I'd like you to start on a new cat toy: a two-wheeled robotic mouse that a cat can chase while its owner is out. We'd sell it through two pet-shop chains, about 200,000 a year. They sit down with us every autumn and expect a lower price each time, so aim for €4.50 ex works.

It should lie still until it's touched, run off at 0.8 m/s or more on a hard floor, change direction by itself and get away from walls. Left alone, it starts again after about ten minutes. It also has to show up in a dim room. Cats will roll it over, and it must keep running after that. They'll also stop a wheel dead with a paw, which mustn't strip anything, and cat hair will be everywhere. Without the tail, keep it within 75 mm long, 70 mm wide and 45 mm high, and under 60 g. I want an hour and a half of running per charge from a single 3.7 V rechargeable cell. It charges from any USB-C cable: plug bodies up to 12.5 x 7 mm must clear, and people push plugs in with 20 N. The chains test these like children's toys: a 90 N pull on the nose, 45 N on the tail and on the outside of a wheel, and a 50 N push down on the muzzle.

We have our own moulding hall, tool room, printing and assembly lines. Around us are the usual suppliers for pressings, springs, turned and headed parts, die-cut goods, textiles, circuit boards, motors, batteries and packaging, so use whatever suits the price.

## Design

**A mouse that hangs between its wheels**

The height limit of 45 mm sets the wheels. I take 40 mm, which stand taller than everything but the tail, and hang a 37 mm ball between them with a pointed head in front. With two wheels the body is free to pitch about the axle, so it needs a third point on the floor. A castor would collect hair and add pieces. I let the round chin slide instead: with the head 16.3 degrees down, it touches 19 mm ahead of the axle.

At 40 mm, 0.8 m/s is 382 rpm. A small brushed 3.7 V motor runs at 9,000 rpm under load, so 20:1 gives 450 rpm, or π x 0.04 x 7.5 = 0.94 m/s.

**One motor that still steers**

The obvious way to steer is a motor for each wheel. End to end, each motor is 16.2 mm with its rear boss, and its gears and their walls take 8 mm, so the pair needs 48 mm. At the full 70 mm of width, wheels, caps and gaps use 30 mm, which leaves about 37 mm inside the walls. It would also double the motor, gears and driver, and the price won't carry that.

So there is one motor. The right wheel is fixed to the axle, and the left one is driven through a ratchet. Forward, both wheels drive and it runs straight. In reverse the pawls overrun, the left wheel stands, and the toy swings round it. Overrunning drags at an estimated 0.2 mN m. Reversing presses the chin down and takes load off the wheels, but the floor still holds the standing one with about 0.13 N x 0.5 x 20 mm = 1.3 mN m, so it stays put. I expect a burst of 0.3 s at half voltage to turn the toy by 90 to 145 degrees, to be tested.

The ratchet has 18 teeth moulded inside the left wheel's rim. An acetal collar pressed on the axle's end carries two springy pawls, 0.8 mm thick, and also keeps the wheel on. That is one extra piece and no metal spring.

**Gears that a paw can stop**

The motor lies parallel to the axle, behind and below it, so plain spur gears will do. One stage of 20:1 from a nine-tooth pinion needs 180 teeth, 54 mm across at module 0.3, which is more than the wheel. A worm would do it in one step, but would probably lock when a paw turns the wheel. I use two stages, 9:36 and 9:45. The motor gives 0.2 mN m running and 0.31 at its current limit of 0.2 A. Times 20 at 80%, that is about 3 and 5 mN m at the axle.

The paw is worse. I put the shock of a stopped wheel at 40 mN m, to be tested. On the last gear's 6.75 mm pitch radius this is 5.9 N. Over 3 mm of face, with a form factor of 0.3, the teeth see 5.9 / (3 x 0.3 x 0.3) = 22 MPa, about half the yield of moist nylon and a third of acetal's. A slipping clutch would protect them too, but costs pieces. Pinion and output gear are nylon and the compound gear between them is acetal, so like never runs on like.

The axle is steel, 2 mm thick, in two greased bores of 2.08 mm in the gear case and its cover, about 32 mm apart. It is headed from wire, which suits a stepped pin at this volume. A knock on a wheel lands on the ends of those bearing sleeves, 0.15 mm away, before the output gear can touch anything.

**Keeping the nose down**

Driving forward turns the body nose up with the same torque that the wheels get. Without its wheels the body weighs about 33 g, with its centre some 9 mm ahead of the axle: 0.033 x 9.81 x 9 = 2.9 mN m holds the chin down. Reaching 0.94 m/s in 0.8 s asks 50 g x 1.2 m/s² x 20 mm = 1.2 mN m. Spinning parts and the chin's drag bring that to an estimated 1.8. A sudden start would lift the nose, so the controller ramps.

Two steel discs in the muzzle supply 1.2 mN m of the 2.9. Without them 1.7 would be left, which gives no margin over the 1.8 of a start. They are stamped, which is a cheap way to buy weight.

The cell stands on edge in the neck, where its weight helps too. It is a bought 220 mAh pouch with its own protection board, and gets foam pads at its ends and flanks. The board lies in the belly with the USB-C socket and the button facing down. A vibration switch on it wakes the toy.

**Shells, head and soft parts**

At 200,000 a year all the plastic pieces are injection moulded. The ball parts through the axle into two ABS shells with 1.5 mm walls, so neither needs a slide. Its sides are flat and stand 0.8 mm off the wheels, so the shells come apart with the wheels on. The head could have been split along the same seam, but a nose pulled with 90 N would then pry that seam open. I make it one piece, drawn along its axis. Two tongues reach back to the front screws, which pass through them, and heels close to the neck's end wall take a push.

The nose goes in from inside, with two lugs behind a shoulder. The discs clamp it there. The tail is translucent cyan TPU with a keyed root that the shells trap, pushed over a 3 mm cyan lamp so that it glows. The tyres are solid TPU, stretched 2% over the wheel's rim, keyed by twelve ribs and shut in by a cemented hubcap.

**Wiring, assembly and service**

Six thin leads end in two keyed plugs, two ways for the cell and four for motor and lamp. None crosses a turning joint. The drive is built first, complete with wheels and tail. Button, board and drive then go into the lower shell, followed by the cell and the upper shell. The head slides on over the cell, and three screws from below hold head and shells together. Those screws also give access to the cell. The wheels don't come apart again, because their caps are cemented.

**Check against the brief**

- Speed: 0.94 m/s with the full 3.7 V at the motor. The shunt that senses its current takes about 0.4 V of the cell's voltage, and the bridge some more, so 0.8 m/s is thin: in proportion, 0.94 x 3.3 / 3.7 leaves 0.84 m/s before the bridge, and a cell under about 3.5 V misses it. The shunt must shrink or the motor run faster. To be tested, above all near the end of a charge.
- Size without the tail: met, about 65 x 63 x 40 mm against 75 x 70 x 45.
- Mass: met. My budget was 44 g, and the parts add up to about 50 g, against 60.
- Running time on one 3.7 V cell: thin. At a mean of 0.14 A, 220 mAh lasts 1.57 h. Running forward without a pause and with the lamp lit, 0.148 A gives 1.49 h, just short of the 1.5 asked. The cell must grow or the current fall. To be tested.
- USB-C: the mouth is flush with the belly, and nothing beside it stands lower, so a plug body of 12.5 x 7 mm clears: met. Charging from every kind of USB-C cable: to be tested. C-to-C cables need 5.1 kΩ from each CC pin to ground, which the circuit doesn't show yet. The 20 N push passes through the board to the gear case's foot, and a rib in the upper shell backs that. To be tested.
- Nose, 90 N: the lugs bear on about 23 mm², so 3.9 MPa, and each tongue of the head carries 45 N, about 17 MPa beside its screw hole. Soft TPU might still creep through: to be tested.
- Tail, 45 N: 6.4 MPa in the 3 mm section. To be tested.
- Wheel, 45 N: the cement sees about 0.4 MPa, but the load also passes through the pressed knurls. To be tested.
- Muzzle, 50 N: 18 mm ahead of the neck's end this is 0.9 N m. Over 12 mm of height the tongues pull 75 N, about 14 MPa beside their screw holes. To be tested.
- Paw on a wheel: to be tested, 22 MPa in the teeth. The left wheel's pawls take the same shock, and still have to be worked out.
- Waking, restarting after ten minutes, turning and leaving walls: controller functions, to be tested. After three stalls in a row it rests for 30 s.
- Dim room: the tail glows, to be tested.
- Rolled over: not shown. From its side it should roll back off the domed cap. Right on its back it stays on tyres and crown, and should run upside down, tail first: to be tested.
- Hair: to be tested. There is no seal, only a ring on each wheel that overlaps its sleeve by 0.6 mm.
- €4.50: not costed. One motor, no overload clutch, shell moulds without slides and stamped weights serve it. Quotes must settle it before tooling, and the lower price each autumn has no plan yet.

Two more weak spots remain. The belly clears the floor by only 1.7 mm, so a deep rug will stop it. And a stall at 5 mN m beats the 2.9 that holds the nose down, so the toy can rear by up to 65 degrees until its tail meets the floor. That stays open: the current limit must drop or the nose get heavier.

design.py (build123d, millimetres) builds the pieces and their assembly, and ends with product, the parts list, where each made piece names the folder of its shop programs. Its other words: bodies: what moves as one, the first standing still; joins: how the copies of a body hold; joints: a tree, each at 0 in the pose drawn; stops: copies that meet at the end of a range; couples: gears, screws, belts and cables; followers: pushed along until they touch; rolls: how it runs on the floor; rocks: how it rocks; cables: drawn only; order: each copy with the way it comes from, and how far; show: about six seconds of the product at work; along: threaded on before the wire is fixed; limbs: a latch, tab or flap that bends as part of its piece; yearly: how many are made in a year; spec: the ratings, loads, sizes and flows of such a product; drives: what moves each axis. Part 1 of 2:

FILE: design.py
"""Two-wheeled robotic mouse, a chase toy for cats: one motor, a 20:1 gearbox, a fixed wheel and one on a ratchet.
Forward, both wheels drive and it runs straight; in reverse the ratchet lets the left wheel stand, and it turns.

Body pieces are drawn about the middle of the axle: X toward the nose, Y to the left, Z toward the back.
Gearbox pieces are drawn about the same point: X toward the nose, Y toward the belly, Z to the left.
Wheel pieces are drawn from the wheel's inner face, Z outward.
"""
from functools import cache
from math import acos, atan2, cos, degrees, pi, radians, sin, sqrt, tan

from build123d import *


WALL, RIB, FIN, DRAFT, FINE_DRAFT = 1.5, 1.1, 0.9, 1.0, 0.55
PITCH = 16.3  # the head points down by this angle when the chin rests on the floor

# Wheels
WHEEL_R, TYRE_W, WHEEL_Y, FLANGE_R = 20, 9, 17, 15.3
CAP_R, CAP_EDGE, CAP_TOP, CAP_BOSS_R, CAP_BOSS_H = 14, 10.2, 13.4, 2.65, 0.95
SPOKES, SPOKE_FROM, SPOKE_TO, SPOKE_R, SPOKE_H, SPOKE_PHASE = 16, 3.7, 12.5, 0.5, 0.35, 6
FACE_T, RIM_R, RIM_H, TYRE_STRETCH, WEB_FOOT, WEB_TOP = 1.2, 12.45, 9.2, 0.25, 5.6, 7.2
KEYS, KEY_H, STAYS, STAY_TOP = 12, 0.8, 6, 3.4  # ribs outside the rim carry and key the tyre, ribs inside stay the hub
GUARD_R, HUB_R, HUB_TOP, SLIP_TOP = 2.7, 2.3, 7.4, 6

# Ball, head and tail
BALL_R, HEAD_R, HEAD_ARC, HEAD_ARC_X, HEAD_TIP = 18.5, 15.7, 45, 11, 40
HOOD_X, HOOD_R, HOOD_ROUND = 18.2, 25, 1.1  # the head's rim, an arc seen from the side
NOSE_R, NOSE_X, WHISKER_FAN, WHISKER_R, WHISKER_FROM, WHISKER_TO = 4.4, 41.4, 33, 0.24, 20, 70
EYE_R, EYE_X, EYE_SPREAD, EYE_PROUD = 1.3, 26.7, 40, 0.35
TAIL_R, TAIL_BEND_X, TAIL_BEND, TAIL_RISE, TAIL_SLOPE, TAIL_TIP, TAIL_TIP_SLOPE = 1.5, -21, 8, 17.8, 69, 5.6, 26
EYE_STEM_R, EYE_STEM_L = 0.75, 2.8
NOSE_SEAT, NOSE_CORE_R, NOSE_SQUEEZE, LUG_R, LUG_W = 36.5, 1.7, 0.1, 7.3, 7.8
SIDE_Y, BELLY = 16.2, -16.9  # the flat sides clear the wheels, so that the shells part with the wheels on
NECK_W, NECK_H, NECK_END = 10.6, 12.3, 20.5
LIP_W, LIP_H, LIP_ARCS = 0.6, 0.7, ((38, 18), (-56, 18), (124, 24), (-148, 24))
RUMP_R, RUMP_END, ROOT_R, ROOT_FLAT, ROOT_BACK, ROOT_FRONT = 4.4, -21, 2.7, 2.3, -19.7, -15.2
TONGUE_IN, TONGUE_OUT, TONGUE_T, TONGUE_END = 4.8, 8.7, 1.2, 3

# Screws
FRONT_X, FRONT_Y, REAR_SCREW = 12.2, 6.7, (-14.9, -5)
FRONT_SCREWS = [(FRONT_X, FRONT_Y), (FRONT_X, -FRONT_Y)]
SCREWS = [*FRONT_SCREWS, REAR_SCREW]
SCREW_SEAT, SCREW_CLEAR_R, WELL_R, BOSS_R, PILOT_R, SCREW_L, BALLAST_SCREW_L = -2.5, 0.95, 1.75, 1.8, 0.68, 8, 6

# Drive: two spur stages, 9:36 and 9:45
MODULE, PINION_Z, COMPOUND_Z, OUTPUT_Z, SHIFT, BACKLASH = 0.3, 9, 36, 45, 0.4, 0.06
PINION_ADDENDUM, WHEEL_ADDENDUM, DEDENDUM, ROOT_ROUND = 0.9, 1, 1.3, 0.1  # the first three in modules
MOTOR_R, MOTOR_FLAT, MOTOR_L, MOTOR_BOSS_R, MOTOR_BACK_BOSS, MOTOR_TAG, SHAFT_R = 6, 5, 15, 2, 1.2, 4.5, 0.5
MOTOR_OFF, MOTOR_ANGLE, MOTOR_FACE, MOTOR_BACK_R = 7.4, 145, 4.3, 2.5
CRADLE_L, CRADLE_GAP, CRUSH_R, CRUSH = 7, 5.2, 0.5, 0.04
STAGE_1, STAGE_2 = MODULE * (PINION_Z + COMPOUND_Z) / 2, MODULE * (PINION_Z + OUTPUT_Z) / 2
PIN_ANGLE = MOTOR_ANGLE + degrees(acos((MOTOR_OFF**2 + STAGE_2**2 - STAGE_1**2) / (2 * MOTOR_OFF * STAGE_2)))
PLATE_TOP, WELL_TOP, END_FLOAT = 5.3, 11.25, 0.15
WHEEL_1, WHEEL_2, PINION_SPAN = (5.55, 7.4), (7.85, 10.85), (5.2, 7.4)  # faces of the teeth along the axle
OUTPUT_ROOM, COMPOUND_ROOM, PINION_ROOM, COVER_R = 7.3, 5.95, 2.2, 16.85
PEG_AT, PEG_ANGLES, PEG_R, PEG_L = 9, (120, 249, 325), 0.75, 2.8
PIN_R, PIN_L, PIN_FOOT = 0.4, 8, 4.2  # thin enough to leave a wall under the compound gear's nine teeth
PLAY, PRESS = 0.04, 0.01  # on the radius: the gears' running fits, and the plain size of pressed bores
AXLE_R, END_R, SEAT_R, SHOULDER_R, SHOULDER_SPAN, STEP_L = 1, 0.85, 1.15, 1.7, (5.7, 6.3), 0.3
SLEEVE_R, BEARING_L, SLEEVE_FIN = 2.16, 3.5, 65
SLEEVE_END, THRUST_GAP = 17.6, 0.15  # a knock on a wheel lands on the sleeve's end, while the output gear has 0.4 each way
BORE_R, HUB_FOOT = AXLE_R + PLAY, SLEEVE_END + THRUST_GAP - WHEEL_Y

# One-way clutch of the left wheel: two springy pawls of 0.1 N/mm in a ratchet; it overruns at 0.2 mN m
RATCHET_Z, RATCHET_H, RATCHET_RAMP, RATCHET_LASH = 18, 0.7, 11, 0.5  # the last two in degrees
PAWL_R, PAWL_T, PAWL_H, PAWL_ARC, PAWL_SPOKE, PAWL_LIFT = 10, 0.8, 1.2, 130, 2, 5
RATCHET_R, COLLAR_FOOT, COLLAR_CAP, GRIP_L = RIM_R - RIB, SLIP_TOP + 0.1, 0.9, 4.5
AXLE_FROM, AXLE_TO = -(WHEEL_Y + HUB_TOP), WHEEL_Y + COLLAR_FOOT + GRIP_L

# Cell, at the largest size of the pack with its protection board; a pad at each end, and two that keep the ballast's screws off its flanks
CELL_L, CELL_T, CELL_H, CELL_SWELL, BACK_X = 25, 7.2, 17.5, 0.5, 2.5
PAD_T, PAD_SQUEEZED, PAD_W, PAD_H, PAD_OVERHANG = 1, 0.7, 5, 10, 0.5
CELL_X = BACK_X + PAD_SQUEEZED

# Ballast: steel discs in the muzzle, which keep the nose down against the drive
BALLAST_R, BALLAST_T, BALLASTS, BALLAST_SLOT, POST_AT, POST_ANGLES = 9, 1.2, 2, 1.9, 6.7, (30, 150, 210, 330)
BALLAST_X = CELL_X + CELL_L + PAD_SQUEEZED
BALLAST_SEAT, BALLAST_SLOT_FROM = BALLAST_X + BALLASTS * BALLAST_T, TONGUE_IN - 0.3

# Electrics; places on the board are X and Y of the body
BOARD_L, BOARD_W, BOARD_T, BOARD_R, BOARD_TOP = 18, 22, 0.8, 12.2, -10.6
BOARD_PEGS, BOARD_PEG_R, BOARD_HOLE_R, BOARD_LEDGE = [(-6, -8), (6.2, 7.4)], 0.8, 0.9, (5.6, -9.2)
USB_X, USB_W, USB_T, USB_H, USB_SKIN = 2.6, 8.94, 3.16, 5.5, 0.3  # USB type C receptacle, mouth 8.34 x 2.56
USB_LEG_X, USB_LEG_Y, USB_LEG_OUT, USB_HOLE_R = 2.15, 2.4, 0.5, 0.35
BUTTON_X, BUTTON_R, BUTTON_PLAY, SWITCH_TRAVEL, SWITCH_H, PLUNGER_R = -3.9, 2.5, 0.15, 0.15, 2.5, 1.1
BUTTON_TRAVEL = BUTTON_PLAY + SWITCH_TRAVEL
SENSOR_AT, SENSOR_L, SENSOR_W, CHARGE_LAMP = (7.3, -2.7), 3.6, 2, (5.4, 3.9)
WAY_PITCH, WAY_OFFSET, WAY_HOLE_R, SOCKET_W, SOCKET_H, SOCKET_END = 1.25, 0.45, 0.25, 3.2, 4.2, 1.5  # PicoBlade 1.25 mm
PLUG_W, PLUG_END, PLUG_FOOT, PLUG_TOP, PLUG_KEY = 2.2, 0.85, 1.6, 5.6, 1
DRIVE_SOCKET, CELL_SOCKET = (4, -6.2, 4), (7.65, -6.2, 2)  # the place of the first way, and the number of ways
LEAD_D, LAMP_X, LAMP_FLANGE_R, LAMP_PITCH, FORK_L = 0.6, -13.2, 1.9, 2.5, 5.8

USB_LEGS = [(USB_X + x, y) for x in (-USB_LEG_X, USB_LEG_X) for y in (-USB_LEG_Y, USB_LEG_Y)]
BOARD_FACE, INNER_R = BOARD_TOP - BOARD_T, BALL_R - WALL
ON_FLOOR = (Align.CENTER, Align.CENTER, Align.MIN)


def polar(r, angle):
    return r * cos(radians(angle)), r * sin(radians(angle))


def lean(height, draft=DRAFT):
    """How far a drafted face moves over a height."""
    return abs(height) * tan(radians(draft))


MOTOR_AT, PIN_AT = polar(MOTOR_OFF, MOTOR_ANGLE), polar(STAGE_2, PIN_ANGLE)
PEGS = [polar(PEG_AT, angle) for angle in PEG_ANGLES]
POSTS = [polar(POST_AT, angle) for angle in POST_ANGLES]  # Y and Z of the ballast's seats; two across the middle take screws


def pins(x, y, ways):
    """Where a socket's pins go through the board."""
    return [(x - WAY_OFFSET, y - k * WAY_PITCH) for k in range(ways)]


def post(at, r, start, end, draft=FINE_DRAFT):
    """A round post or core pin along Z, of radius r at its start, that tapers toward its end."""
    with BuildPart() as part:
        with BuildSketch(Plane((*at, start), z_dir=(0, 0, 1 if end > start else -1))):
            Circle(r)
        extrude(amount=abs(end - start), taper=draft)
    return part.part


def turned(points, axis=Axis.Z):
    """A polygon in the XZ plane, revolved."""
    with BuildPart() as part:
        with BuildSketch(Plane.XZ):
            Polygon(*points, align=None)
        revolve(axis=axis)
    return part.part


def slab(plane, start, end, reach=BALL_R):
    """All between two faces along the plane's x, which are furthest apart on the shells' parting and draft both ways."""
    d = lean(reach)
    with BuildPart() as part:
        with BuildSketch(plane):
            Polygon((start, 0), (start + d, -reach), (end - d, -reach), (end, 0), (end - d, reach), (start + d, reach), align=None)
        extrude(amount=2 * BALL_R, both=True)
    return part.part


def rib(x0, x1, y0, y1, top, side):
    """A rib of a shell, from its top to beyond the wall, thicker toward its root."""
    with BuildPart() as part:
        with BuildSketch(Plane((0, 0, top), x_dir=(1, 0, 0), z_dir=(0, 0, 1))):
            with Locations(((x0 + x1) / 2, (y0 + y1) / 2)):
                Rectangle(x1 - x0, y1 - y0)
        grow = 2 * lean(side * BALL_R - top, FINE_DRAFT)
        with BuildSketch(Plane.XY.offset(side * BALL_R)):
            with Locations(((x0 + x1) / 2, (y0 + y1) / 2)):
                Rectangle(x1 - x0 + grow, y1 - y0 + grow)
        loft(ruled=True)
    return part.part


# ---------------------------------------------------------------- shells

def head_radius(x, inset=0):
    return sqrt((HEAD_ARC - inset) ** 2 - (x - HEAD_ARC_X) ** 2) - (HEAD_ARC - HEAD_R)


@cache
def ball_form(inset=0):
    """Ball and neck, so far under the skin: flat toward the wheels and on the belly."""
    with BuildPart() as form:
        Sphere(BALL_R - inset)
        add(slab(Plane.YZ, inset - SIDE_Y, SIDE_Y - inset), mode=Mode.INTERSECT)
        split(bisect_by=Plane.XY.offset(BELLY + inset), keep=Keep.TOP)
        with BuildSketch(Plane.YZ):
            Ellipse(NECK_W - inset, NECK_H - inset)
        extrude(amount=NECK_END + 1)
        add(slab(Plane.XZ, -2 * BALL_R, NECK_END - inset), mode=Mode.INTERSECT)
    return form.part


@cache
def cell_slot():
    """The way of the cell through the ribs and the neck's end wall, with room for it to swell."""
    w, h = (CELL_T + CELL_SWELL) / 2, CELL_H / 2 + 0.2
    with BuildPart() as slot:
        with BuildSketch(Plane.YZ.offset(CELL_X)) as outline:
            Polygon((w + lean(h), 0), (w, h), (-w, h), (-w - lean(h), 0), (-w, -h), (w, -h), align=None)
            fillet(outline.vertices().filter_by(lambda v: abs(v.Y) > 1), 0.5)
        extrude(amount=CELL_L)
    return slot.part


@cache
def hollow_ball():
    """Both shells as one, without their ribs and bosses."""
    with BuildPart() as cheek:  # the wall that closes the back of the head and centres it
        back, front = NECK_END - WALL - 1, NECK_END + 1
        add(turned([(back, 0), (front, 0), (front, head_radius(front, WALL + 0.1)), (back, head_radius(back, WALL + 0.1))], Axis.X))
        add(slab(Plane.XZ, NECK_END - WALL, NECK_END), mode=Mode.INTERSECT)
    with BuildPart() as rump:  # holds the tail's root
        with BuildSketch(Plane.YZ.offset(RUMP_END)):
            Circle(RUMP_R)
        extrude(amount=RUMP_R + 1)
        add(slab(Plane.XZ, RUMP_END, 0), mode=Mode.INTERSECT)
        fillet(rump.edges().filter_by(GeomType.ELLIPSE), 0.8)
    with BuildPart() as ball:
        add([ball_form(), cheek.part, rump.part])
        add(ball_form(WALL), mode=Mode.SUBTRACT)
        Cylinder(SLEEVE_R + 0.07, 2 * WHEEL_R, rotation=(90, 0, 0), mode=Mode.SUBTRACT)  # seats of the gearbox's sleeves
    return ball.part


@cache
def tail_seat():
    """Room for the tail, its keyed root and the lamp."""
    with BuildPart() as seat:
        with BuildSketch(Plane.YZ.offset(ROOT_BACK - 0.05)):
            Circle(ROOT_R + 0.05)
            Rectangle(2 * BALL_R, 2 * ROOT_FLAT + 0.1, mode=Mode.INTERSECT)
        extrude(amount=ROOT_FRONT - ROOT_BACK + 0.1)
        add(turned([(RUMP_END - 1, 0), (LAMP_X + 0.2, 0), (LAMP_X + 0.2, 2), (ROOT_BACK, 2), (ROOT_BACK, TAIL_R + 0.05), (RUMP_END - 1, TAIL_R + 0.05)], Axis.X))
    return seat.part


def lips(width, height):
    """The step that lines the shells up, along four arcs of the seam."""
    with BuildPart() as part:
        for start, arc in LIP_ARCS:
            with BuildSketch(Plane.XZ.rotated((0, 0, start))):
                Polygon((INNER_R - 0.2, -2), (INNER_R + width, -2), (INNER_R + width, 0), (INNER_R + width - 0.05, height), (INNER_R - 0.2, height), align=None)
            revolve(axis=Axis.Z, revolution_arc=arc)
    return part.part


def shell_half(side, inner):
    """One half of the ball with the given ribs and bosses, the cell's guide and the tail's seat."""
    with BuildPart() as ribs:
        add(inner)
        add(rib(FRONT_X - RIB / 2, FRONT_X + RIB / 2, -FRONT_Y, FRONT_Y, side * 2, side))
        back, flank = ROOT_FRONT + 0.05, ROOT_R + 0.2  # two ribs box the tail's root in
        add(rib(back, back + FIN, REAR_SCREW[1], flank + FIN, 0, side))
        add(rib(-BALL_R, back + RIB / 2, flank, flank + FIN, 0, side))
        add(ball_form(WALL / 2), mode=Mode.INTERSECT)
    with BuildPart() as half:
        add(hollow_ball())
        split(bisect_by=Plane.XY, keep=Keep.TOP if side > 0 else Keep.BOTTOM)  # a seam through the axle
        add(ribs.part)
        add([cell_slot(), tail_seat()], mode=Mode.SUBTRACT)
        with Locations((NECK_END, 0, 0)):  # way of the head's tongues
            Box(4 * WALL, 2 * TONGUE_OUT + 0.5, TONGUE_T + 0.5, mode=Mode.SUBTRACT)
    return half.part


def screw_tops(side):
    """Each screw's place and the end of its boss; the front ones leave room for the head's tongues."""
    return [(at, side * (TONGUE_T / 2 + 0.03) * (at in FRONT_SCREWS)) for at in SCREWS]


@cache
def make_upper_shell():
    inner = [post(at, BOSS_R + lean(BALL_R, FINE_DRAFT), BALL_R, top) for at, top in screw_tops(1)]
    inner.append(rib(-FIN / 2, FIN / 2, MOTOR_FACE, WELL_TOP, OUTPUT_ROOM + 1.15, 1))  # backs the gearbox against the push of plug and finger
    with BuildPart() as shell:
        add(shell_half(1, inner))
        add(lips(LIP_W + 0.1, LIP_H + 0.1), mode=Mode.SUBTRACT)
        for at, top in screw_tops(1):  # cored up to the wall, so that the back shows no sink
            add(post(at, PILOT_R, top, BALL_R) & ball_form(WALL - 0.1), mode=Mode.SUBTRACT)
    return shell.part


def screw_wells(grow=0):
    """Counterbores for the screws' heads, open to the belly."""
    return [post(at, WELL_R + grow + lean(BALL_R, FINE_DRAFT), -BALL_R + SCREW_SEAT, SCREW_SEAT + grow) for at in SCREWS]


@cache
def make_lower_shell():
    inner = [post(at, WELL_R + 0.95 + lean(BALL_R, FINE_DRAFT), -BALL_R, top) for at, top in screw_tops(-1)]
    for x, y in BOARD_PEGS:  # pegs in the board, each on a post with a fin
        inner += [post((x, y), BOARD_PEG_R, BOARD_FACE, BOARD_TOP, 0), post((x, y), BOARD_PEG_R + 0.15, -BALL_R, BOARD_FACE)]
        inner.append(rib(x - 1.4, x + 1.4, y - 0.4, y + 0.4, BOARD_FACE, -1))
    for x0, x1 in ((BOARD_L / 2 - 1, BALL_R), (-BALL_R, 1 - BOARD_L / 2)):  # ledges under its ends
        inner.append(rib(x0, x1, -RIB / 2, RIB / 2, BOARD_FACE, -1))
    inner.append(rib(BOARD_LEDGE[0] - RIB / 2, BOARD_LEDGE[0] + RIB / 2, -SIDE_Y, BOARD_LEDGE[1], BOARD_FACE, -1))  # and one under the plugs
    motor_end = MOTOR_FACE - MOTOR_L - MOTOR_BACK_BOSS  # a stop behind the motor, and a rest under its rear boss
    inner.append(rib(MOTOR_AT[0] - RIB / 2, MOTOR_AT[0] + RIB / 2, -SIDE_Y, motor_end - 0.1, 1 - MOTOR_AT[1], -1))
    inner.append(rib(MOTOR_AT[0] - FIN, MOTOR_AT[0] + FIN, -SIDE_Y, motor_end + 0.7, -MOTOR_AT[1] - MOTOR_BACK_R - 0.05, -1))
    with BuildPart() as lip:
        add(lips(LIP_W, LIP_H))
        add(ball_form(WALL), mode=Mode.SUBTRACT)
        Cylinder(INNER_R, LIP_H + 1, align=ON_FLOOR, mode=Mode.SUBTRACT)
    with BuildPart() as shell:
        add([shell_half(-1, inner), lip.part])
        add(screw_wells(), mode=Mode.SUBTRACT)
        with BuildSketch(Plane.XY):
            with Locations(*SCREWS):
                Circle(SCREW_CLEAR_R)
        extrude(amount=SCREW_SEAT, mode=Mode.SUBTRACT)
        with BuildSketch(Plane.XY.offset(BELLY)):  # button, charging socket and charge lamp
            with Locations((BUTTON_X, 0)):
                Circle(BUTTON_R + 0.2)
            with Locations((USB_X, 0)):
                SlotOverall(USB_W + 0.6, USB_T + 0.6, rotation=90)
            with Locations(CHARGE_LAMP):
                Circle(0.55)
        extrude(amount=WALL + 0.5, mode=Mode.SUBTRACT)
    return shell.part


@cache
def make_button():
    """Its cap is flush with the belly."""
    with BuildPart() as button:
        with BuildSketch(Plane.XZ) as section:
            top = BOARD_FACE - SWITCH_H - BUTTON_PLAY - BELLY
            Polygon((0, 0), (BUTTON_R, 0), (BUTTON_R, WALL), (BUTTON_R + 0.6, WALL), (BUTTON_R + 0.6, WALL + 1), (1.6, WALL + 1), (1.5, top), (0, top), align=None)
            fillet(section.vertices().filter_by(lambda v: v.X > 1).sort_by(Axis.Y)[0], 0.3)
        revolve(axis=Axis.Z)
    return button.part


# ---------------------------------------------------------------- head and tail

@cache
def head_form(inset=0):
    """The head as a plain body of revolution, so far under its skin."""
    tip = HEAD_TIP - inset
    with BuildPart() as form:
        with BuildSketch(Plane.XZ):
            with BuildLine():
                stations = [HEAD_ARC_X + (tip - HEAD_ARC_X) * k / 6 for k in range(7)]
                cheek = Spline(*[(x, head_radius(x, inset)) for x in stations])
                Polyline(cheek @ 1, (tip, 0), (HEAD_ARC_X, 0), cheek @ 0)
            make_face()
        revolve(axis=Axis.X)
    return form.part


# The skin's normal at the left eye. The eye's stem stands along Z, the way that the mould's slide leaves
EYE_NORMAL = (Rot(-EYE_SPREAD, 0, 0) * Pos(EYE_X - HEAD_ARC_X, 0, head_radius(EYE_X) + HEAD_ARC - HEAD_R)).position.normalized()
EYE_FACE = Plane.XY.rotated((0, degrees(acos(EYE_NORMAL.Z)), 0))


def eye_place(side):
    z, y = polar(head_radius(EYE_X), side * EYE_SPREAD)
    return Location((EYE_X, y, z), (0, 0, side * degrees(atan2(EYE_NORMAL.Y, EYE_NORMAL.X))))


def eye_hole(top=WALL):
    return post((0, 0), EYE_STEM_R + 0.07, top, -EYE_STEM_L - 0.8, 0)


@cache
def make_head():
    start = FRONT_X - TONGUE_END
    d = lean(HEAD_TIP - start, FINE_DRAFT)
    with BuildPart() as tongues:  # they flank the cell and reach back under the front screws
        with BuildSketch(Plane.XY) as plan:
            Polygon((start, TONGUE_IN), (HEAD_TIP, TONGUE_IN - d), (HEAD_TIP, HEAD_R), (NECK_END + 0.1, HEAD_R), (NECK_END + 0.1, TONGUE_OUT + d / 2), (start, TONGUE_OUT), align=None)
            chamfer(plan.vertices().group_by(Axis.X)[0], 0.8)
            with Locations(FRONT_SCREWS[0]):
                Circle(SCREW_CLEAR_R, mode=Mode.SUBTRACT)
            mirror(about=Plane.XZ)
        extrude(amount=WALL, both=True)
        with BuildSketch(Plane.XZ):
            Polygon((start, -TONGUE_T / 2), (HEAD_TIP, -TONGUE_T / 2 - d), (HEAD_TIP, TONGUE_T / 2 + d), (start, TONGUE_T / 2), align=None)
        extrude(amount=HEAD_R, both=True, mode=Mode.INTERSECT)
    with BuildPart() as ribs:
        add(tongues.part)
        with BuildSketch(Plane.YZ.offset(BALLAST_SEAT)):  # posts that seat the ballast and clock the nose
            with Locations(*POSTS):
                Circle(BOSS_R)
        extrude(amount=HEAD_TIP - BALLAST_SEAT, taper=-FINE_DRAFT)
        with BuildSketch(Plane.YZ.offset(NOSE_SEAT)):  # shoulder for the nose's lugs
            Circle(BALLAST_R)
        extrude(amount=HEAD_TIP - NOSE_SEAT)
        with BuildSketch(Plane.YZ.offset(NECK_END - lean(NECK_H) + 0.1)):  # heels on the neck's end wall, which keep a knock off the cell
            with GridLocations(0, 2 * (NECK_H - WALL) + HEAD_R / 2, 1, 2):
                Rectangle(FIN, HEAD_R / 2)
        extrude(amount=CELL_X + CELL_L - NECK_END + 0.5, taper=-FINE_DRAFT)
    with BuildPart() as envelope:
        add(head_form(WALL / 2))
        Cylinder(HEAD_R - WALL, 2 * HEAD_ARC_X + 2, rotation=(0, 90, 0))
    with BuildPart() as head:
        add(head_form())
        fillet(head.edges().filter_by(GeomType.CIRCLE).sort_by(Axis.X)[-1], 0.6)
        with Locations((HOOD_X - HOOD_R, 0, 0)):
            Cylinder(HOOD_R, 4 * HEAD_R, rotation=(90, 0, 180), mode=Mode.SUBTRACT)
        fillet(head.faces().filter_by(GeomType.CYLINDER).edges(), HOOD_ROUND)
        add(head_form(WALL), mode=Mode.SUBTRACT)
        add(ribs.part & envelope.part)
        with BuildSketch(Plane.YZ.offset(HEAD_TIP)):
            Circle(NOSE_R + 0.05)
        extrude(amount=NOSE_SEAT - HEAD_TIP, taper=-FINE_DRAFT, mode=Mode.SUBTRACT)
        with BuildSketch(Plane.YZ.offset(BALLAST_SEAT)):
            with Locations(*POSTS):
                Circle(PILOT_R)
        extrude(amount=BALLAST_X + BALLAST_SCREW_L + 0.6 - BALLAST_SEAT, taper=FINE_DRAFT, mode=Mode.SUBTRACT)
        with Locations(eye_place(1), eye_place(-1)):
            add(eye_hole(), mode=Mode.SUBTRACT)
    return head.part


@cache
def make_eye():
    with BuildPart() as eye:
        add(turned([(0, WALL), (EYE_STEM_R, WALL), (EYE_STEM_R, 0.3 - EYE_STEM_L), (EYE_STEM_R - 0.2, -EYE_STEM_L), (0, -EYE_STEM_L)]))
        split(bisect_by=EYE_FACE, keep=Keep.BOTTOM)
        with BuildSketch(EYE_FACE):
            Circle(EYE_R)
        extrude(amount=EYE_PROUD)
        fillet(eye.faces().sort_by(Axis(EYE_FACE.origin, EYE_FACE.z_dir))[-1].edges(), 0.15)
    return eye.part


@cache
def make_nose():
    """About the middle of its ball, Z forward. It goes in from inside the head, and the ballast clamps its two lugs against a shoulder."""
    back, seat = BALLAST_SEAT - NOSE_SQUEEZE - NOSE_X, NOSE_SEAT - NOSE_X
    with BuildPart() as whisker:
        with BuildSketch(Plane.XY.rotated((0, WHISKER_FROM - 90, 0))):
            with Locations((NOSE_R - 0.03, 0)):
                Circle(WHISKER_R)
        revolve(axis=Axis.Y, revolution_arc=WHISKER_TO - WHISKER_FROM)
    with BuildPart() as nose:
        with BuildSketch(Plane.XY.offset(back)):
            Rectangle(2 * LUG_R + 1, LUG_W)
        extrude(amount=seat - back, taper=FINE_DRAFT)
        add(turned([(0, back), (LUG_R + 0.05, back), (LUG_R, seat - 2.2), (head_radius(NOSE_SEAT, WALL + 0.1), seat), (0, seat)]), mode=Mode.INTERSECT)
        with BuildSketch(Plane.XZ):
            with BuildLine():
                ball = RadiusArc((0, NOSE_R), (NOSE_R, 0), NOSE_R)
                Polyline(ball @ 1, (NOSE_R + lean(back, FINE_DRAFT), back), (0, back), ball @ 0)
            make_face()
        revolve(axis=Axis.Z)
        add(post((0, 0), NOSE_CORE_R, back, 1), mode=Mode.SUBTRACT)
        with Locations(*[Rot(0, 0, side + fan) for side in (90, 270) for fan in (-WHISKER_FAN, 0, WHISKER_FAN)]):
            add(whisker.part, mode=Mode.SUBTRACT)
    return nose.part


def lamp_socket(out=0):
    """Grips the lamp in the tail's root."""
    return turned([(ROOT_BACK + 1, 0), (ROOT_FRONT + out, 0), (ROOT_FRONT + out, 1.48), (ROOT_BACK + 2, 1.45), (ROOT_BACK + 1, 0.8)], Axis.X)


@cache
def make_tail():
    with BuildPart() as tail:
        with BuildLine(Plane.XZ):
            root = Line((ROOT_BACK, 0), (TAIL_BEND_X, 0))
            knee = JernArc(root @ 1, root % 1, TAIL_BEND, -TAIL_SLOPE)
            rise = PolarLine(knee @ 1, TAIL_RISE, 180 - TAIL_SLOPE)
            bend = JernArc(rise @ 1, rise % 1, TAIL_BEND, TAIL_SLOPE - TAIL_TIP_SLOPE)
            PolarLine(bend @ 1, TAIL_TIP, 180 - TAIL_TIP_SLOPE)
        with BuildSketch(Plane.YZ.offset(ROOT_BACK)):
            Circle(TAIL_R)
        sweep()
        fillet(tail.faces().filter_by(GeomType.PLANE).sort_by(Axis.X)[0].edges(), 0.3)
        with BuildSketch(Plane.YZ.offset(ROOT_BACK)):  # root with flats, which keep the tail upright
            Circle(ROOT_R)
            Rectangle(2 * ROOT_R + 1, 2 * ROOT_FLAT, mode=Mode.INTERSECT)
        extrude(amount=ROOT_FRONT - ROOT_BACK)
        add(lamp_socket(), mode=Mode.SUBTRACT)
    return tail.part


# ---------------------------------------------------------------- wheels

def rim_ribs(count, inner, outer, width, top):
    """Radial ribs that stand on a wheel core's face."""
    with BuildPart() as ribs:
        with BuildSketch(Plane.XY.offset(FACE_T)):
            with PolarLocations((inner + outer) / 2, count):
                Rectangle(outer - inner, width)
        extrude(amount=top - FACE_T, taper=FINE_DRAFT)
    return ribs.part


def rim_keys():
    return rim_ribs(KEYS, RIM_R - RIB / 2, RIM_R + KEY_H, RIB + 0.04, WEB_TOP)


@cache
def make_tyre():
    """A solid ring without undercut; its notched web is shut in between the core's ribs and the hubcap."""
    crown, bore = TYRE_W / 2, RIM_R - TYRE_STRETCH
    with BuildPart() as tyre:
        with BuildSketch(Plane.XZ):
            with Locations((WHEEL_R - crown - 5, crown)):
                SlotCenterToCenter(10, TYRE_W)
            inside = [(FLANGE_R, 0), (FLANGE_R - lean(WEB_FOOT, FINE_DRAFT), WEB_FOOT), (bore + 0.3, WEB_FOOT), (bore, WEB_FOOT + 0.3), (bore, WEB_TOP)]
            Polygon((0, 0), *inside, (CAP_R + 0.15, WEB_TOP), (CAP_R + 0.2, TYRE_W), (0, TYRE_W), align=None, mode=Mode.SUBTRACT)
        revolve(axis=Axis.Z)
        add(rim_keys(), mode=Mode.SUBTRACT)
    return tyre.part


def wheel_core(hub):
    """Face, rim and ribs, with a recess that overlaps the axle's sleeve; hub is the section from the hub's top to its foot."""
    d, boss = lean(RIM_H, FINE_DRAFT) / 2, HUB_FOOT + FACE_T
    with BuildPart() as core:
        face = [(GUARD_R - 0.1, HUB_FOOT), (GUARD_R, 0), (FLANGE_R, 0), (FLANGE_R, FACE_T)]
        rim = [(RIM_R + d, FACE_T), (RIM_R - d, RIM_H - 0.3), (RIM_R - d - 0.3, RIM_H), (RATCHET_R + d / 2, RIM_H), (RATCHET_R - 1.5 * d, FACE_T)]
        foot = [(GUARD_R + RIB, FACE_T), (GUARD_R + 0.4, boss), (HUB_R + 2 * d, boss)]
        add([turned(face + rim + foot + hub), rim_keys()])
        add(rim_ribs(KEYS, RIM_R - RIB / 3, FLANGE_R - 0.03, RIB, WEB_FOOT))
        add(rim_ribs(STAYS, HUB_R - RIB / 2, RATCHET_R + RIB / 3, FIN + 0.05, STAY_TOP))
    return core.part


@cache
def make_fixed_core():
    """Its bore is a pilot on the axle's body, then grips the knurled end, which stops on the floor."""
    top, step = HUB_TOP + FACE_T, HUB_TOP - GRIP_L
    grip = [(END_R - PRESS, HUB_TOP), (END_R - PRESS, step + STEP_L), (AXLE_R + PRESS, step)]
    return wheel_core([(HUB_R, top), (0, top), (0, HUB_TOP), *grip, (AXLE_R + PRESS, HUB_FOOT + 0.3), (AXLE_R + 0.3, HUB_FOOT)])


@cache
def make_slip_core():
    """It runs on the axle, and has the ratchet's teeth inside its rim."""
    r, crest = AXLE_R + 2 * PLAY, RATCHET_R - RATCHET_H
    with BuildPart() as ratchet:
        with BuildSketch(Plane.XY.offset(FACE_T)):
            with PolarLocations(0, RATCHET_Z, RATCHET_LASH):
                Polygon(polar(crest, 0), polar(RATCHET_R + 0.5, 0), polar(RATCHET_R + 0.5, RATCHET_RAMP), polar(RATCHET_R + 0.1, RATCHET_RAMP), polar(crest, 1.5), align=None)
        extrude(amount=RIM_H - FACE_T, taper=FINE_DRAFT)
        lead = COLLAR_FOOT + PAWL_H + 0.3  # the teeth's ends slope, and lead the pawls in
        add(turned([(0, lead), (crest - 0.1, lead), (RATCHET_R + 0.6, RIM_H - 0.2), (RATCHET_R + 0.6, RIM_H), (0, RIM_H)]), mode=Mode.SUBTRACT)
    with BuildPart() as core:
        add([wheel_core([(HUB_R, SLIP_TOP), (r, SLIP_TOP), (r, HUB_FOOT + 0.3), (r + 0.3, HUB_FOOT)]), ratchet.part])
    return core.part


@cache
def make_hubcap():
    """Its skirt is cemented over the core's rim, and stops on the rim's end."""
    sag = CAP_TOP - CAP_EDGE
    dome = (CAP_R**2 + sag**2) / (2 * sag)
    centre = CAP_TOP - dome

    def height(r, inset=0):
        return centre + sqrt((dome - inset) ** 2 - r**2)

    with BuildPart() as spoke:  # a round bead that rises out of the dome and sinks into it again
        mid = (SPOKE_FROM + SPOKE_TO) / 2
        with BuildLine(Plane.XZ) as ridge:
            ThreePointArc((SPOKE_FROM, height(SPOKE_FROM, SPOKE_R + 0.03)), (mid, height(mid, SPOKE_R - SPOKE_H)), (SPOKE_TO, height(SPOKE_TO, SPOKE_R + 0.03)))
        with BuildSketch(Plane(ridge.line @ 0, x_dir=(0, 1, 0), z_dir=ridge.line % 0)):
            Circle(SPOKE_R)
        sweep()
    with BuildPart() as cap:
        with BuildSketch(Plane.XZ) as section:
            with BuildLine():
                inner, ledge = RIM_R + 0.05, RATCHET_R + 0.2
                boss = RadiusArc((0, CAP_TOP + CAP_BOSS_H), (CAP_BOSS_R, height(CAP_BOSS_R)), 3.9)
                face = RadiusArc(boss @ 1, (CAP_R - 0.05, CAP_EDGE), dome)
                seat = [(inner + 0.3, WEB_TOP), (inner, WEB_TOP + 0.3), (inner - 0.03, RIM_H), (ledge, RIM_H)]
                skirt = Polyline(face @ 1, (CAP_R, WEB_TOP), *seat, (ledge - 0.3, height(ledge - 0.3, WALL)))
                back = RadiusArc(skirt @ 1, (0, height(0, WALL)), WALL - dome)
                Line(back @ 1, boss @ 0)
            make_face()
            fillet(section.vertices().sort_by_distance(face @ 1)[0], 0.7)
        revolve(axis=Axis.Z)
        with PolarLocations(0, SPOKES, 360 / SPOKES / 2):
            add(spoke.part)
    return cap.part


def axle_profile():
    """Radius and place along the axle: a thin end for each hub, and a thick seat with a shoulder for the output gear."""
    (low, high), seat_end = SHOULDER_SPAN, WHEEL_2[1]
    right, left = AXLE_FROM + GRIP_L, AXLE_TO - GRIP_L - 0.1
    right_end = [(0, AXLE_FROM), (END_R - 0.2, AXLE_FROM), (END_R, AXLE_FROM + STEP_L), (END_R, right), (AXLE_R, right + STEP_L)]
    seat = [(AXLE_R, low), (SHOULDER_R, low), (SHOULDER_R, high), (SEAT_R, high), (SEAT_R, seat_end - STEP_L), (AXLE_R, seat_end)]
    return right_end + seat + [(AXLE_R, left - STEP_L), (END_R, left), (END_R, AXLE_TO - STEP_L), (END_R - 0.2, AXLE_TO), (0, AXLE_TO)]


@cache
def make_axle():
    # Knurls raise the ends from 1.7 to 1.82, which passes the bearings, and the seat from 2.3 to 2.42; drawn plain
    return turned(axle_profile())


@cache
def make_clutch_collar():
    """A hub with two pawls, which keeps the left wheel on. Driving bows each pawl out against the ratchet, which then backs it."""
    floor, tip = AXLE_TO - WHEEL_Y, RATCHET_R - 0.05
    inner, outer = PAWL_R - PAWL_T / 2, PAWL_R + PAWL_T / 2
    with BuildSketch() as pawl:
        with BuildLine():
            back = CenterArc((0, 0), outer, -PAWL_ARC, PAWL_ARC - RATCHET_RAMP)
            belly = CenterArc((0, 0), inner, -PAWL_ARC, PAWL_ARC - RATCHET_RAMP / 2)
            Polyline(back @ 1, polar(tip, -1.5), (tip, 0), (PAWL_R + 0.1, 0), belly @ 1)
            spoke = [Vector(polar(r, -PAWL_ARC)) + Vector(polar(PAWL_SPOKE, -PAWL_ARC - 90)) * k for r, k in ((PAWL_R, 1), (0, 0.6), (0, -0.6))]
            Polyline(back @ 0, *spoke, belly @ 0)
        make_face()
        fillet(pawl.vertices().sort_by_distance(belly @ 0)[0], 0.8)
        fillet(pawl.vertices().sort_by_distance(spoke[0])[0], 1)
    with BuildPart() as collar:
        with BuildSketch(Plane.XY.offset(COLLAR_FOOT)):
            with PolarLocations(0, 2):
                add(pawl.sketch)
        extrude(amount=PAWL_H)
        add(post((0, 0), HUB_R, COLLAR_FOOT, floor + COLLAR_CAP))
        add(bore(END_R - PRESS, COLLAR_FOOT, floor, 0.3), mode=Mode.SUBTRACT)
    return collar.part


# ---------------------------------------------------------------- gearbox

@cache
def teeth(count):
    """Involute outline, 20 degrees, with a tooth on +X. Pinions are shifted out; wheels are shifted in and give the backlash."""
    shift, play, addendum = (SHIFT, 0, PINION_ADDENDUM) if count == PINION_Z else (-SHIFT, BACKLASH, WHEEL_ADDENDUM)
    pitch, pressure = MODULE * count / 2, radians(20)
    base, tip, root = pitch * cos(pressure), pitch + MODULE * (addendum + shift), pitch - MODULE * (DEDENDUM - shift)

    def half_angle(r):
        roll = acos(min(base / r, 1))
        return degrees((MODULE * (pi / 2 + 2 * shift * tan(pressure)) - play) / (2 * pitch) + tan(pressure) - pressure - tan(roll) + roll)

    with BuildSketch() as outline:
        with BuildLine():
            step, foot = 360 / count, root + ROOT_ROUND
            flank = foot, (max(base, foot) + tip) / 2, tip
            for at in (k * step for k in range(count)):
                rise = ThreePointArc(*[polar(r, at - half_angle(r)) for r in flank])
                fall = ThreePointArc(*[polar(r, at + half_angle(r)) for r in flank])
                Line(rise @ 1, fall @ 1)
                ThreePointArc(fall @ 0, polar(root, at + step / 2), polar(foot, at + step - half_angle(foot)))
        make_face()
    return outline.sketch


def gear_face(count, start, end):
    with BuildPart() as part:
        with BuildSketch(Plane.XY.offset(start)):
            add(teeth(count))
        extrude(amount=end - start)
    return part.part


def bore(r, start, end, lead=0.15):
    """A hole with a lead-in at its start."""
    return turned([(0, start), (r + lead, start), (r, start + lead), (r, end), (0, end)])


@cache
def make_pinion():
    with BuildPart() as pinion:
        add(gear_face(PINION_Z, *PINION_SPAN))
        add(bore(SHAFT_R - PRESS, *PINION_SPAN, 0.1), mode=Mode.SUBTRACT)
    return pinion.part


@cache
def make_compound_gear():
    start, end = PLATE_TOP + END_FLOAT / 2, WELL_TOP - END_FLOAT
    with BuildPart() as gear:
        add([gear_face(COMPOUND_Z, *WHEEL_1), gear_face(PINION_Z, WHEEL_1[1], end), post((0, 0), 1.5, WHEEL_1[0], start, 0)])
        add(bore(PIN_R + PLAY, start, end), mode=Mode.SUBTRACT)
    return gear.part


@cache
def make_output_gear():
    start, (low, high) = SHOULDER_SPAN[1], WHEEL_2
    with BuildPart() as gear:
        add([gear_face(OUTPUT_Z, low, high), post((0, 0), 2.15, low, start)])
        for face, floor in ((low, low + 0.85), (high, high - 0.85)):  # web between hub and rim
            add(turned([(2.25, face), (5, face), (4.8, floor), (2.45, floor)]), mode=Mode.SUBTRACT)
        add(bore(SEAT_R - PRESS, start, high, 0.3), mode=Mode.SUBTRACT)
    return gear.part


def sleeve(root, end):
    """An axle sleeve out through the shell's side wall, with a fin whose end stands against that wall."""
    shoulder = (SIDE_Y - WALL - 0.1) * (1 if end > 0 else -1)
    with BuildPart() as part:
        add(post((0, 0), SLEEVE_R + lean(end - root, FINE_DRAFT), root, end))
        with BuildSketch(Plane((*polar(SLEEVE_R, SLEEVE_FIN), root), x_dir=(*polar(1, SLEEVE_FIN), 0), z_dir=(0, 0, end))):
            Rectangle(2 * FIN, FIN + 2 * lean(shoulder - root, FINE_DRAFT))
        extrude(amount=abs(shoulder - root), taper=FINE_DRAFT)
    return part.part


def sleeve_bore(mouth, end):
    """Relieved from the gears' side, so that the axle bears only at the outer end."""
    step, relief = end - BEARING_L * (1 if end > 0 else -1), BORE_R + 0.1
    way = 0.15 * (1 if end > 0 else -1)
    return turned([(0, mouth), (relief + lean(step - mouth, FINE_DRAFT), mouth), (relief, step - way), (BORE_R, step), (BORE_R, end), (0, end)])


def gear_rooms(wall=0):
    """Middle and radius of the rooms of the three gears; with a wall, the pegs' bosses too."""
    rooms = [((0, 0), OUTPUT_ROOM + wall), (PIN_AT, COMPOUND_ROOM + wall), (MOTOR_AT, PINION_ROOM + wall)]
    return rooms + [(at, PEG_R + wall) for at in PEGS if wall]


def motor_outline(grow=0):
    with BuildSketch() as outline:
        Circle(MOTOR_R + grow)
        Rectangle(2 * (MOTOR_FLAT + grow), 4 * MOTOR_R, mode=Mode.INTERSECT)
    return outline.sketch


def lamp_fork():
    """Grips the lamp's flange, and backs it when the tail is pushed on."""
    start, r = LAMP_X - 0.8, LAMP_FLANGE_R - 2 * PRESS
    with BuildPart() as fork:
        with BuildSketch(Plane.XY.offset(PLATE_TOP)):
            with Locations((start, 0)):
                Rectangle(LAMP_X + FIN + 0.05 - start, 2 * (r + 1), align=(Align.MIN, Align.CENTER))
        extrude(amount=MOTOR_FACE - PLATE_TOP - FORK_L, taper=FINE_DRAFT)
        with BuildSketch(Plane.YZ.offset(LAMP_X)):
            Circle(r)
            Polygon((-r, 0), (-r - lean(FORK_L), -FORK_L), (r + lean(FORK_L), -FORK_L), (r, 0), align=None)
        extrude(amount=-WALL, mode=Mode.SUBTRACT)
        with BuildSketch(Plane.YZ.offset(LAMP_X)):  # way of the legs
            Polygon((-1, r), (-1 - lean(FORK_L), -FORK_L), (1 + lean(FORK_L), -FORK_L), (1, r), align=None)
        extrude(amount=WALL, mode=Mode.SUBTRACT)
    return fork.part


def cradle():
    """A pocket round the motor, whose two lips stand on the board, and the wall that backs the cell."""
    motor, foot, face = Location(MOTOR_AT, MOTOR_ANGLE), -BOARD_TOP, Plane.XY.offset(MOTOR_FACE)
    with BuildPart() as part:
        with BuildSketch(face):
            with Locations(motor):
                add(motor_outline(RIB))
        extrude(amount=-CRADLE_L, taper=FINE_DRAFT)
        with BuildSketch(face):  # the wall stands on the board between the USB socket's legs, and takes the plug's push
            back, top, web = BACK_X - RIB, -PAD_H / 2, MOTOR_AT[1] + MOTOR_R / 2
            Polygon((-MOTOR_R / 2, 0), (back, 0), (back, top), (BACK_X, top), (BACK_X, foot), (back, foot), (back, web), (-MOTOR_R / 2, web), align=None)
        extrude(amount=-CRADLE_L, taper=FINE_DRAFT)
        add(post(PIN_AT, PIN_R + 0.7, MOTOR_FACE, MOTOR_FACE - CRADLE_L))
        with BuildSketch(face):
            with Locations(motor):
                add(motor_outline(0.05))
        extrude(amount=-CRADLE_L, taper=-FINE_DRAFT, mode=Mode.SUBTRACT)
        with BuildSketch(face):
            with Locations((MOTOR_AT[0], foot)):
                Rectangle(CRADLE_GAP, MOTOR_R)
        extrude(amount=-CRADLE_L, taper=-FINE_DRAFT, mode=Mode.SUBTRACT)
        with BuildSketch(face):
            with Locations((MOTOR_AT[0], foot)):
                Rectangle(2 * MOTOR_R, MOTOR_R, align=(Align.CENTER, Align.MIN))
        extrude(amount=-CRADLE_L, taper=-FINE_DRAFT, mode=Mode.SUBTRACT)
        flat, side, end = MOTOR_FLAT + CRUSH_R - CRUSH, MOTOR_R + CRUSH_R - CRUSH, MOTOR_FACE - CRADLE_L
        with Locations(motor):  # four ribs crush on the motor's can
            with Locations((flat, 0), (-flat, 0), (0, side), (0, -side)):
                add(turned([(0, MOTOR_FACE), (CRUSH_R, MOTOR_FACE), (CRUSH_R, end + 1), (CRUSH_R - 0.3, end + 0.1), (0, end + 0.1)]))
    return part.part


@cache
def make_gear_case():
    with BuildPart() as case:
        with BuildSketch(Plane.XY.offset(MOTOR_FACE)):
            for at, r in gear_rooms(1):
                with Locations(at):
                    Circle(r)
            with Locations(Location(MOTOR_AT, MOTOR_ANGLE)):
                add(motor_outline(RIB))
            Polygon((MOTOR_AT[0], 0), (BACK_X, 0), (BACK_X, -BOARD_TOP), (MOTOR_AT[0], -BOARD_TOP), align=None)
            split(bisect_by=Plane.XZ.offset(BOARD_TOP), keep=Keep.TOP)
        extrude(amount=PLATE_TOP - MOTOR_FACE)
        add([cradle(), sleeve(MOTOR_FACE, -SLEEVE_END), lamp_fork()])
        for at in PEGS:
            with Locations(at):
                add(turned([(0, PLATE_TOP), (PEG_R, PLATE_TOP), (PEG_R, PLATE_TOP + PEG_L - 0.3), (PEG_R - 0.2, PLATE_TOP + PEG_L), (0, PLATE_TOP + PEG_L)]))
        add([sleeve_bore(PLATE_TOP, -SLEEVE_END), post(MOTOR_AT, MOTOR_BOSS_R + PRESS, MOTOR_FACE, PLATE_TOP, 0)], mode=Mode.SUBTRACT)
        with BuildSketch(Plane.XY.offset(PLATE_TOP)):  # the gear pin crushes four flats, and the corners take what flows
            with Locations(PIN_AT):
                RegularPolygon(PIN_R - PRESS, 4, major_radius=False)
        extrude(amount=PIN_FOOT - PLATE_TOP, mode=Mode.SUBTRACT)
    return case.part


def cover_form(wall):
    """The room for the gears, grown by a wall; its back is rounded to fit the ball."""
    with BuildPart() as form:
        add([post(at, r, PLATE_TOP, WELL_TOP + wall) for at, r in gear_rooms(wall)])
        Sphere(COVER_R - 1 + wall, mode=Mode.INTERSECT)
    return form.part


@cache
def make_gear_cover():
    pin_end = PIN_FOOT + PIN_L
    with BuildPart() as cover:
        add([cover_form(1), sleeve(WELL_TOP + 1, SLEEVE_END), post(PIN_AT, PIN_R + 1.05, WELL_TOP, pin_end + 1)])
        add([cover_form(0), sleeve_bore(WELL_TOP, SLEEVE_END)], mode=Mode.SUBTRACT)
        with Locations(PIN_AT):  # the gear pin is pressed into the case, and steadied here
            add(bore(PIN_R + PRESS, WELL_TOP, pin_end + 0.2), mode=Mode.SUBTRACT)
        with BuildSketch(Plane.XY.offset(PLATE_TOP)):  # six flats crush into each round peg, and the corners take what flows
            with Locations(*PEGS):
                RegularPolygon(PEG_R - 0.05, 6, major_radius=False)
        extrude(amount=PEG_L + 0.2, mode=Mode.SUBTRACT)
    return cover.part


@cache
def make_ballast():
    """X and Y are the body's Y and Z. Two slots pass the head's tongues."""
    with BuildPart() as ballast:
        with BuildSketch():
            Circle(BALLAST_R)
            with PolarLocations(BALLAST_R, 2):
                SlotCenterToCenter(2 * (BALLAST_R - BALLAST_SLOT_FROM), BALLAST_SLOT, mode=Mode.SUBTRACT)
            with Locations(*POSTS[::2]):
                Circle(SCREW_CLEAR_R, mode=Mode.SUBTRACT)
        extrude(amount=BALLAST_T)
    return ballast.part


# ---------------------------------------------------------------- board and pad

@cache
def make_board():
    """Z toward the belly."""
    with BuildPart() as board:
        with BuildSketch():
            Rectangle(BOARD_L, BOARD_W)
            Circle(BOARD_R, mode=Mode.INTERSECT)
            with Locations(*[(x, -y) for x, y in BOARD_PEGS]):
                Circle(BOARD_HOLE_R, mode=Mode.SUBTRACT)
            with Locations(*[(x, -y) for x, y in pins(*DRIVE_SOCKET) + pins(*CELL_SOCKET)]):
                Circle(WAY_HOLE_R, mode=Mode.SUBTRACT)
            with Locations(*USB_LEGS):
                Circle(USB_HOLE_R, mode=Mode.SUBTRACT)
        extrude(amount=BOARD_T)
    return board.part


@cache
def make_cell_pad():
    with BuildPart() as pad:
        with BuildSketch():
            RectangleRounded(PAD_H, PAD_W, 1)
        extrude(amount=PAD_T)
    return pad.part


# ---------------------------------------------------------------- bought parts

def make_motor():
    """Front face at Z = 0, flats on X."""
    with BuildPart() as motor:
        with BuildSketch():
            add(motor_outline())
        extrude(amount=-MOTOR_L)
        chamfer(motor.faces().sort_by(Axis.Z)[-1].edges(), 0.3)
        add([post((0, 0), MOTOR_BOSS_R, 0, 0.7, 0), post((0, 0), MOTOR_BACK_R, -MOTOR_L, -MOTOR_L - MOTOR_BACK_BOSS, 0)])
        with Locations((0, MOTOR_TAG, -MOTOR_L), (0, -MOTOR_TAG, -MOTOR_L)):
            Box(1.4, 0.3, 2.4)
        add([post((0, 0), SHAFT_R + 0.03, 1, -MOTOR_L, 0), post((0, 0), 4, -1.5, 3 - MOTOR_L, 0)], mode=Mode.SUBTRACT)
    return motor.part


def make_rotor():
    # The shaft's knurl under the pinion is drawn plain
    with BuildPart() as rotor:
        add([post((0, 0), SHAFT_R, 0.1 - MOTOR_L, PINION_SPAN[1] - MOTOR_FACE, 0), post((0, 0), 3.8, -1.6, 3.1 - MOTOR_L, 0)])
    return rotor.part


def make_cell():
    with BuildPart() as cell:
        Box(CELL_L, CELL_T, CELL_H, align=(Align.MIN, Align.CENTER, Align.CENTER))
        fillet(cell.edges().filter_by(Axis.X), 0.5)
    return cell.part

def make_usb_socket():
    with BuildPart() as socket:
        with BuildSketch():
            SlotOverall(USB_W, USB_T, rotation=90)
        extrude(amount=USB_H)
        with BuildSketch(Plane.XY.offset(USB_H)):
            SlotOverall(USB_W - 2 * USB_SKIN, USB_T - 2 * USB_SKIN, rotation=90)
        extrude(amount=0.6 - USB_H, mode=Mode.SUBTRACT)
        Box(0.7, 6.69, USB_H - 0.5, align=ON_FLOOR)
        with GridLocations(0, 2 * USB_LEG_Y, 1, 2):  # the shell's four legs, which stand out of the board's back
            Box(2 * USB_LEG_X + 0.3, 0.5, USB_SKIN, align=ON_FLOOR)
        with BuildSketch():
            with GridLocations(2 * USB_LEG_X, 2 * USB_LEG_Y, 2, 2):
                Rectangle(0.3, 0.5)
        extrude(amount=-BOARD_T - USB_LEG_OUT)
    return socket.part


def make_switch():
    with BuildPart() as switch:
        Box(3.2, 4.2, SWITCH_H - 0.3, align=ON_FLOOR)
        add(post((0, 0), PLUNGER_R + 0.05, SWITCH_H, 1 - SWITCH_TRAVEL, 0), mode=Mode.SUBTRACT)
    return switch.part


def make_plunger():
    return post((0, 0), PLUNGER_R, 1, SWITCH_H, 0)


def make_sensor():
    with BuildPart() as sensor:
        Box(SENSOR_W, SENSOR_L, SENSOR_W, align=ON_FLOOR)
    return sensor.part


def make_plug(ways, tight=2 * PRESS):
    """About the middle of its socket's foot. The rib on one side lets it in one way only; its contacts are left out."""
    row = (ways - 1) * WAY_PITCH
    with BuildPart() as plug:
        with Locations((0, 0, PLUG_FOOT)):
            Box(PLUG_W + tight, row + 2 * PLUG_END + tight, PLUG_TOP - PLUG_FOOT, align=ON_FLOOR)
            Box(SOCKET_W / 2, PLUG_KEY, PLUG_TOP - PLUG_FOOT, align=(Align.MIN, Align.CENTER, Align.MIN))
        with Locations((0, 0, PLUG_TOP - 0.8)):
            Box(PLUG_W, row + 2 * SOCKET_END, 0.8, align=ON_FLOOR)
    return plug.part


def make_socket(ways):
    with BuildPart() as socket:
        Box(SOCKET_W, (ways - 1) * WAY_PITCH + 2 * SOCKET_END, SOCKET_H, align=ON_FLOOR)
        add(make_plug(ways, 0), mode=Mode.SUBTRACT)
        with BuildSketch():
            with Locations((-WAY_OFFSET, 0)):
                with GridLocations(0, WAY_PITCH, 1, ways):
                    Rectangle(0.32, 0.28)
        extrude(amount=-2.3)
    return socket.part


def make_lamp():
    """3 mm LED with its leads cut short."""
    with BuildPart() as lamp:
        Cylinder(1.5, 5.16, align=ON_FLOOR)
        fillet(lamp.edges().sort_by(Axis.Z)[-1], 1.4)
        Cylinder(LAMP_FLANGE_R, 1, align=ON_FLOOR)
        with BuildSketch():
            with GridLocations(0, LAMP_PITCH, 1, 2):
                Rectangle(0.5, 0.5)
        extrude(amount=-1)
    return lamp.part


def make_screw(length):
    with BuildPart() as screw:
        add(turned([(0, -length), (0.15, -length), (0.85, 1.36 - length), (0.85, 0), (1.6, 0), (1.6, 0.82), (1.1, 1.41), (0, 1.41)]))
        with Locations((0, 0, 1.41)):
            Box(1.8, 0.4, 1.6, mode=Mode.SUBTRACT)
            Box(0.4, 1.8, 1.6, mode=Mode.SUBTRACT)
    return screw.part


def make_gear_pin():
    with BuildPart() as pin:
        Cylinder(PIN_R, PIN_L, align=ON_FLOOR)
        chamfer(pin.edges().filter_by(GeomType.CIRCLE), PIN_R / 5)
    return pin.part


# ---------------------------------------------------------------- assembly

BODY = Location((0, 0, WHEEL_R), (0, PITCH, 0))
DRIVE = BODY * Rot(-90, 0, 0)
BOARD = BODY * Pos(0, 0, BOARD_TOP) * Rot(180, 0, 0)
LEFT = Pos(0, WHEEL_Y, WHEEL_R) * Rot(-90, 0, 0)
RIGHT = Pos(0, -WHEEL_Y, WHEEL_R) * Rot(90, 0, 0) * Rot(0, 0, SPOKE_PHASE - 360 / SPOKES / 2)
MOTOR = DRIVE * Pos(*MOTOR_AT, MOTOR_FACE) * Rot(0, 0, MOTOR_ANGLE)
BALLAST = BODY * Location(Plane.YZ.offset(BALLAST_X))
PADS = [Pos(x, 0, 0) * Rot(0, turn, 0) for x, turn in ((CELL_X, -90), (CELL_X + CELL_L, 90))]
PADS += [Pos(CELL_X + CELL_L + PAD_OVERHANG - PAD_W / 2, side * CELL_T / 2, 0) * Rot(-side * 90, 0, 90) for side in (1, -1)]
DRIVE_PLUG, CELL_PLUG = [BODY * Pos(x, y - (ways - 1) * WAY_PITCH / 2, BOARD_TOP) for x, y, ways in (DRIVE_SOCKET, CELL_SOCKET)]

# Each gear is turned so that a tooth stands in a gap
TO_MOTOR = degrees(atan2(MOTOR_AT[1] - PIN_AT[1], MOTOR_AT[0] - PIN_AT[0]))
COMPOUND_TURN, OUTPUT_TURN = PIN_ANGLE + 180, PIN_ANGLE + 180 / OUTPUT_Z
PINION_TURN = TO_MOTOR + 180 + 180 / PINION_Z + (TO_MOTOR - COMPOUND_TURN) * COMPOUND_Z / PINION_Z

if __name__ == "__main__":
    tyre, hubcap, eye, screw = make_tyre(), make_hubcap(), make_eye(), make_screw(SCREW_L)
    ballast, ballast_screw, pad = make_ballast(), make_screw(BALLAST_SCREW_L), make_cell_pad()
    assembly = Compound(children=[
        BODY * make_lower_shell(),  # Lower shell-1
        BODY * make_upper_shell(),  # Upper shell-1
        BODY * make_head(),  # Head-1
        BODY * Pos(NOSE_X, 0, 0) * Rot(0, 90, 0) * make_nose(),  # Nose-1
        *[BODY * eye_place(side) * eye for side in (-1, 1)],  # Eye
        BODY * make_tail(),  # Tail-1
        BODY * Pos(BUTTON_X, 0, BELLY) * make_button(),  # Button-1
        *[BODY * Pos(*at, SCREW_SEAT) * Rot(180, 0, 0) * screw for at in SCREWS],  # Screw
        DRIVE * make_gear_case(),  # Gear case-1
        DRIVE * make_gear_cover(),  # Gear cover-1
        MOTOR * make_motor(),  # Motor-1
        MOTOR * make_rotor(),  # Motor rotor-1
        DRIVE * Location(MOTOR_AT, PINION_TURN) * make_pinion(),  # Pinion-1
        DRIVE * Pos(*PIN_AT, PIN_FOOT) * make_gear_pin(),  # Gear pin-1
        DRIVE * Location(PIN_AT, COMPOUND_TURN) * make_compound_gear(),  # Compound gear-1
        DRIVE * Rot(0, 0, OUTPUT_TURN) * make_output_gear(),  # Output gear-1
        DRIVE * make_axle(),  # Axle-1
        *[BALLAST * Pos(0, 0, k * BALLAST_T) * ballast for k in range(BALLASTS)],  # Ballast
        *[BALLAST * Pos(*at) * Rot(180, 0, 0) * ballast_screw for at in POSTS[::2]],  # Ballast screw
        RIGHT * make_fixed_core(),  # Fixed wheel core-1
        LEFT * make_slip_core(),  # Slip wheel core-1
        *[side * tyre for side in (RIGHT, LEFT)],  # Tyre
        *[side * hubcap for side in (RIGHT, LEFT)],  # Hubcap
        LEFT * make_clutch_collar(),  # Clutch collar-1
        BOARD * make_board(),  # Board-1
        BOARD * Pos(USB_X, 0, BOARD_T) * make_usb_socket(),  # USB socket-1
        BOARD * Pos(BUTTON_X, 0, BOARD_T) * make_switch(),  # Power switch-1
        BOARD * Pos(BUTTON_X, 0, BOARD_T) * make_plunger(),  # Switch plunger-1
        BOARD * Pos(SENSOR_AT[0], -SENSOR_AT[1], BOARD_T) * make_sensor(),  # Vibration switch-1
        DRIVE_PLUG * make_socket(DRIVE_SOCKET[2]),  # Drive socket-1
        DRIVE_PLUG * make_plug(DRIVE_SOCKET[2]),  # Drive plug-1
        CELL_PLUG * make_socket(CELL_SOCKET[2]),  # Cell socket-1
        CELL_PLUG * make_plug(CELL_SOCKET[2]),  # Cell plug-1
        BODY * Pos(CELL_X, 0, 0) * make_cell(),  # Cell-1
        *[BODY * place * pad for place in PADS],  # Cell pad
        BODY * Pos(LAMP_X, 0, 0) * Rot(0, -90, 0) * make_lamp(),  # Tail LED-1
    ])


# ---------------------------------------------------------------- product

def point(x, y, z, frame=BODY):
    return list((frame * Pos(x, y, z)).position)


def way(x, y, z, frame=BODY):
    return list(((frame * Pos(x, y, z)).position - frame.position).normalized())


WHITE, BLUE_GREY, IVORY = "#f4f2f0 plastic", "#7b8fa8 plastic", "#efe6c8 plastic"
MOTOR_NAME, SWITCH_NAME = "brushed DC motor N20 3.7 V 0.5 W, 12 x 10 x 15, 9000 rpm, knurled 1 mm shaft", "tact switch PTS810 4.2 x 3.2 x 2.5, 1.6 N"

ALONG_AXLE, UP, DOWN, AHEAD, BEHIND = [0, 1, 0], way(0, 0, 1), way(0, 0, -1), way(1, 0, 0), way(-1, 0, 0)
LEFTWARD, RIGHTWARD, AXLE_MIDDLE = [0, 1, 0], [0, -1, 0], [0, 0, WHEEL_R]
TAG_Y = MOTOR_FACE - MOTOR_L - 1
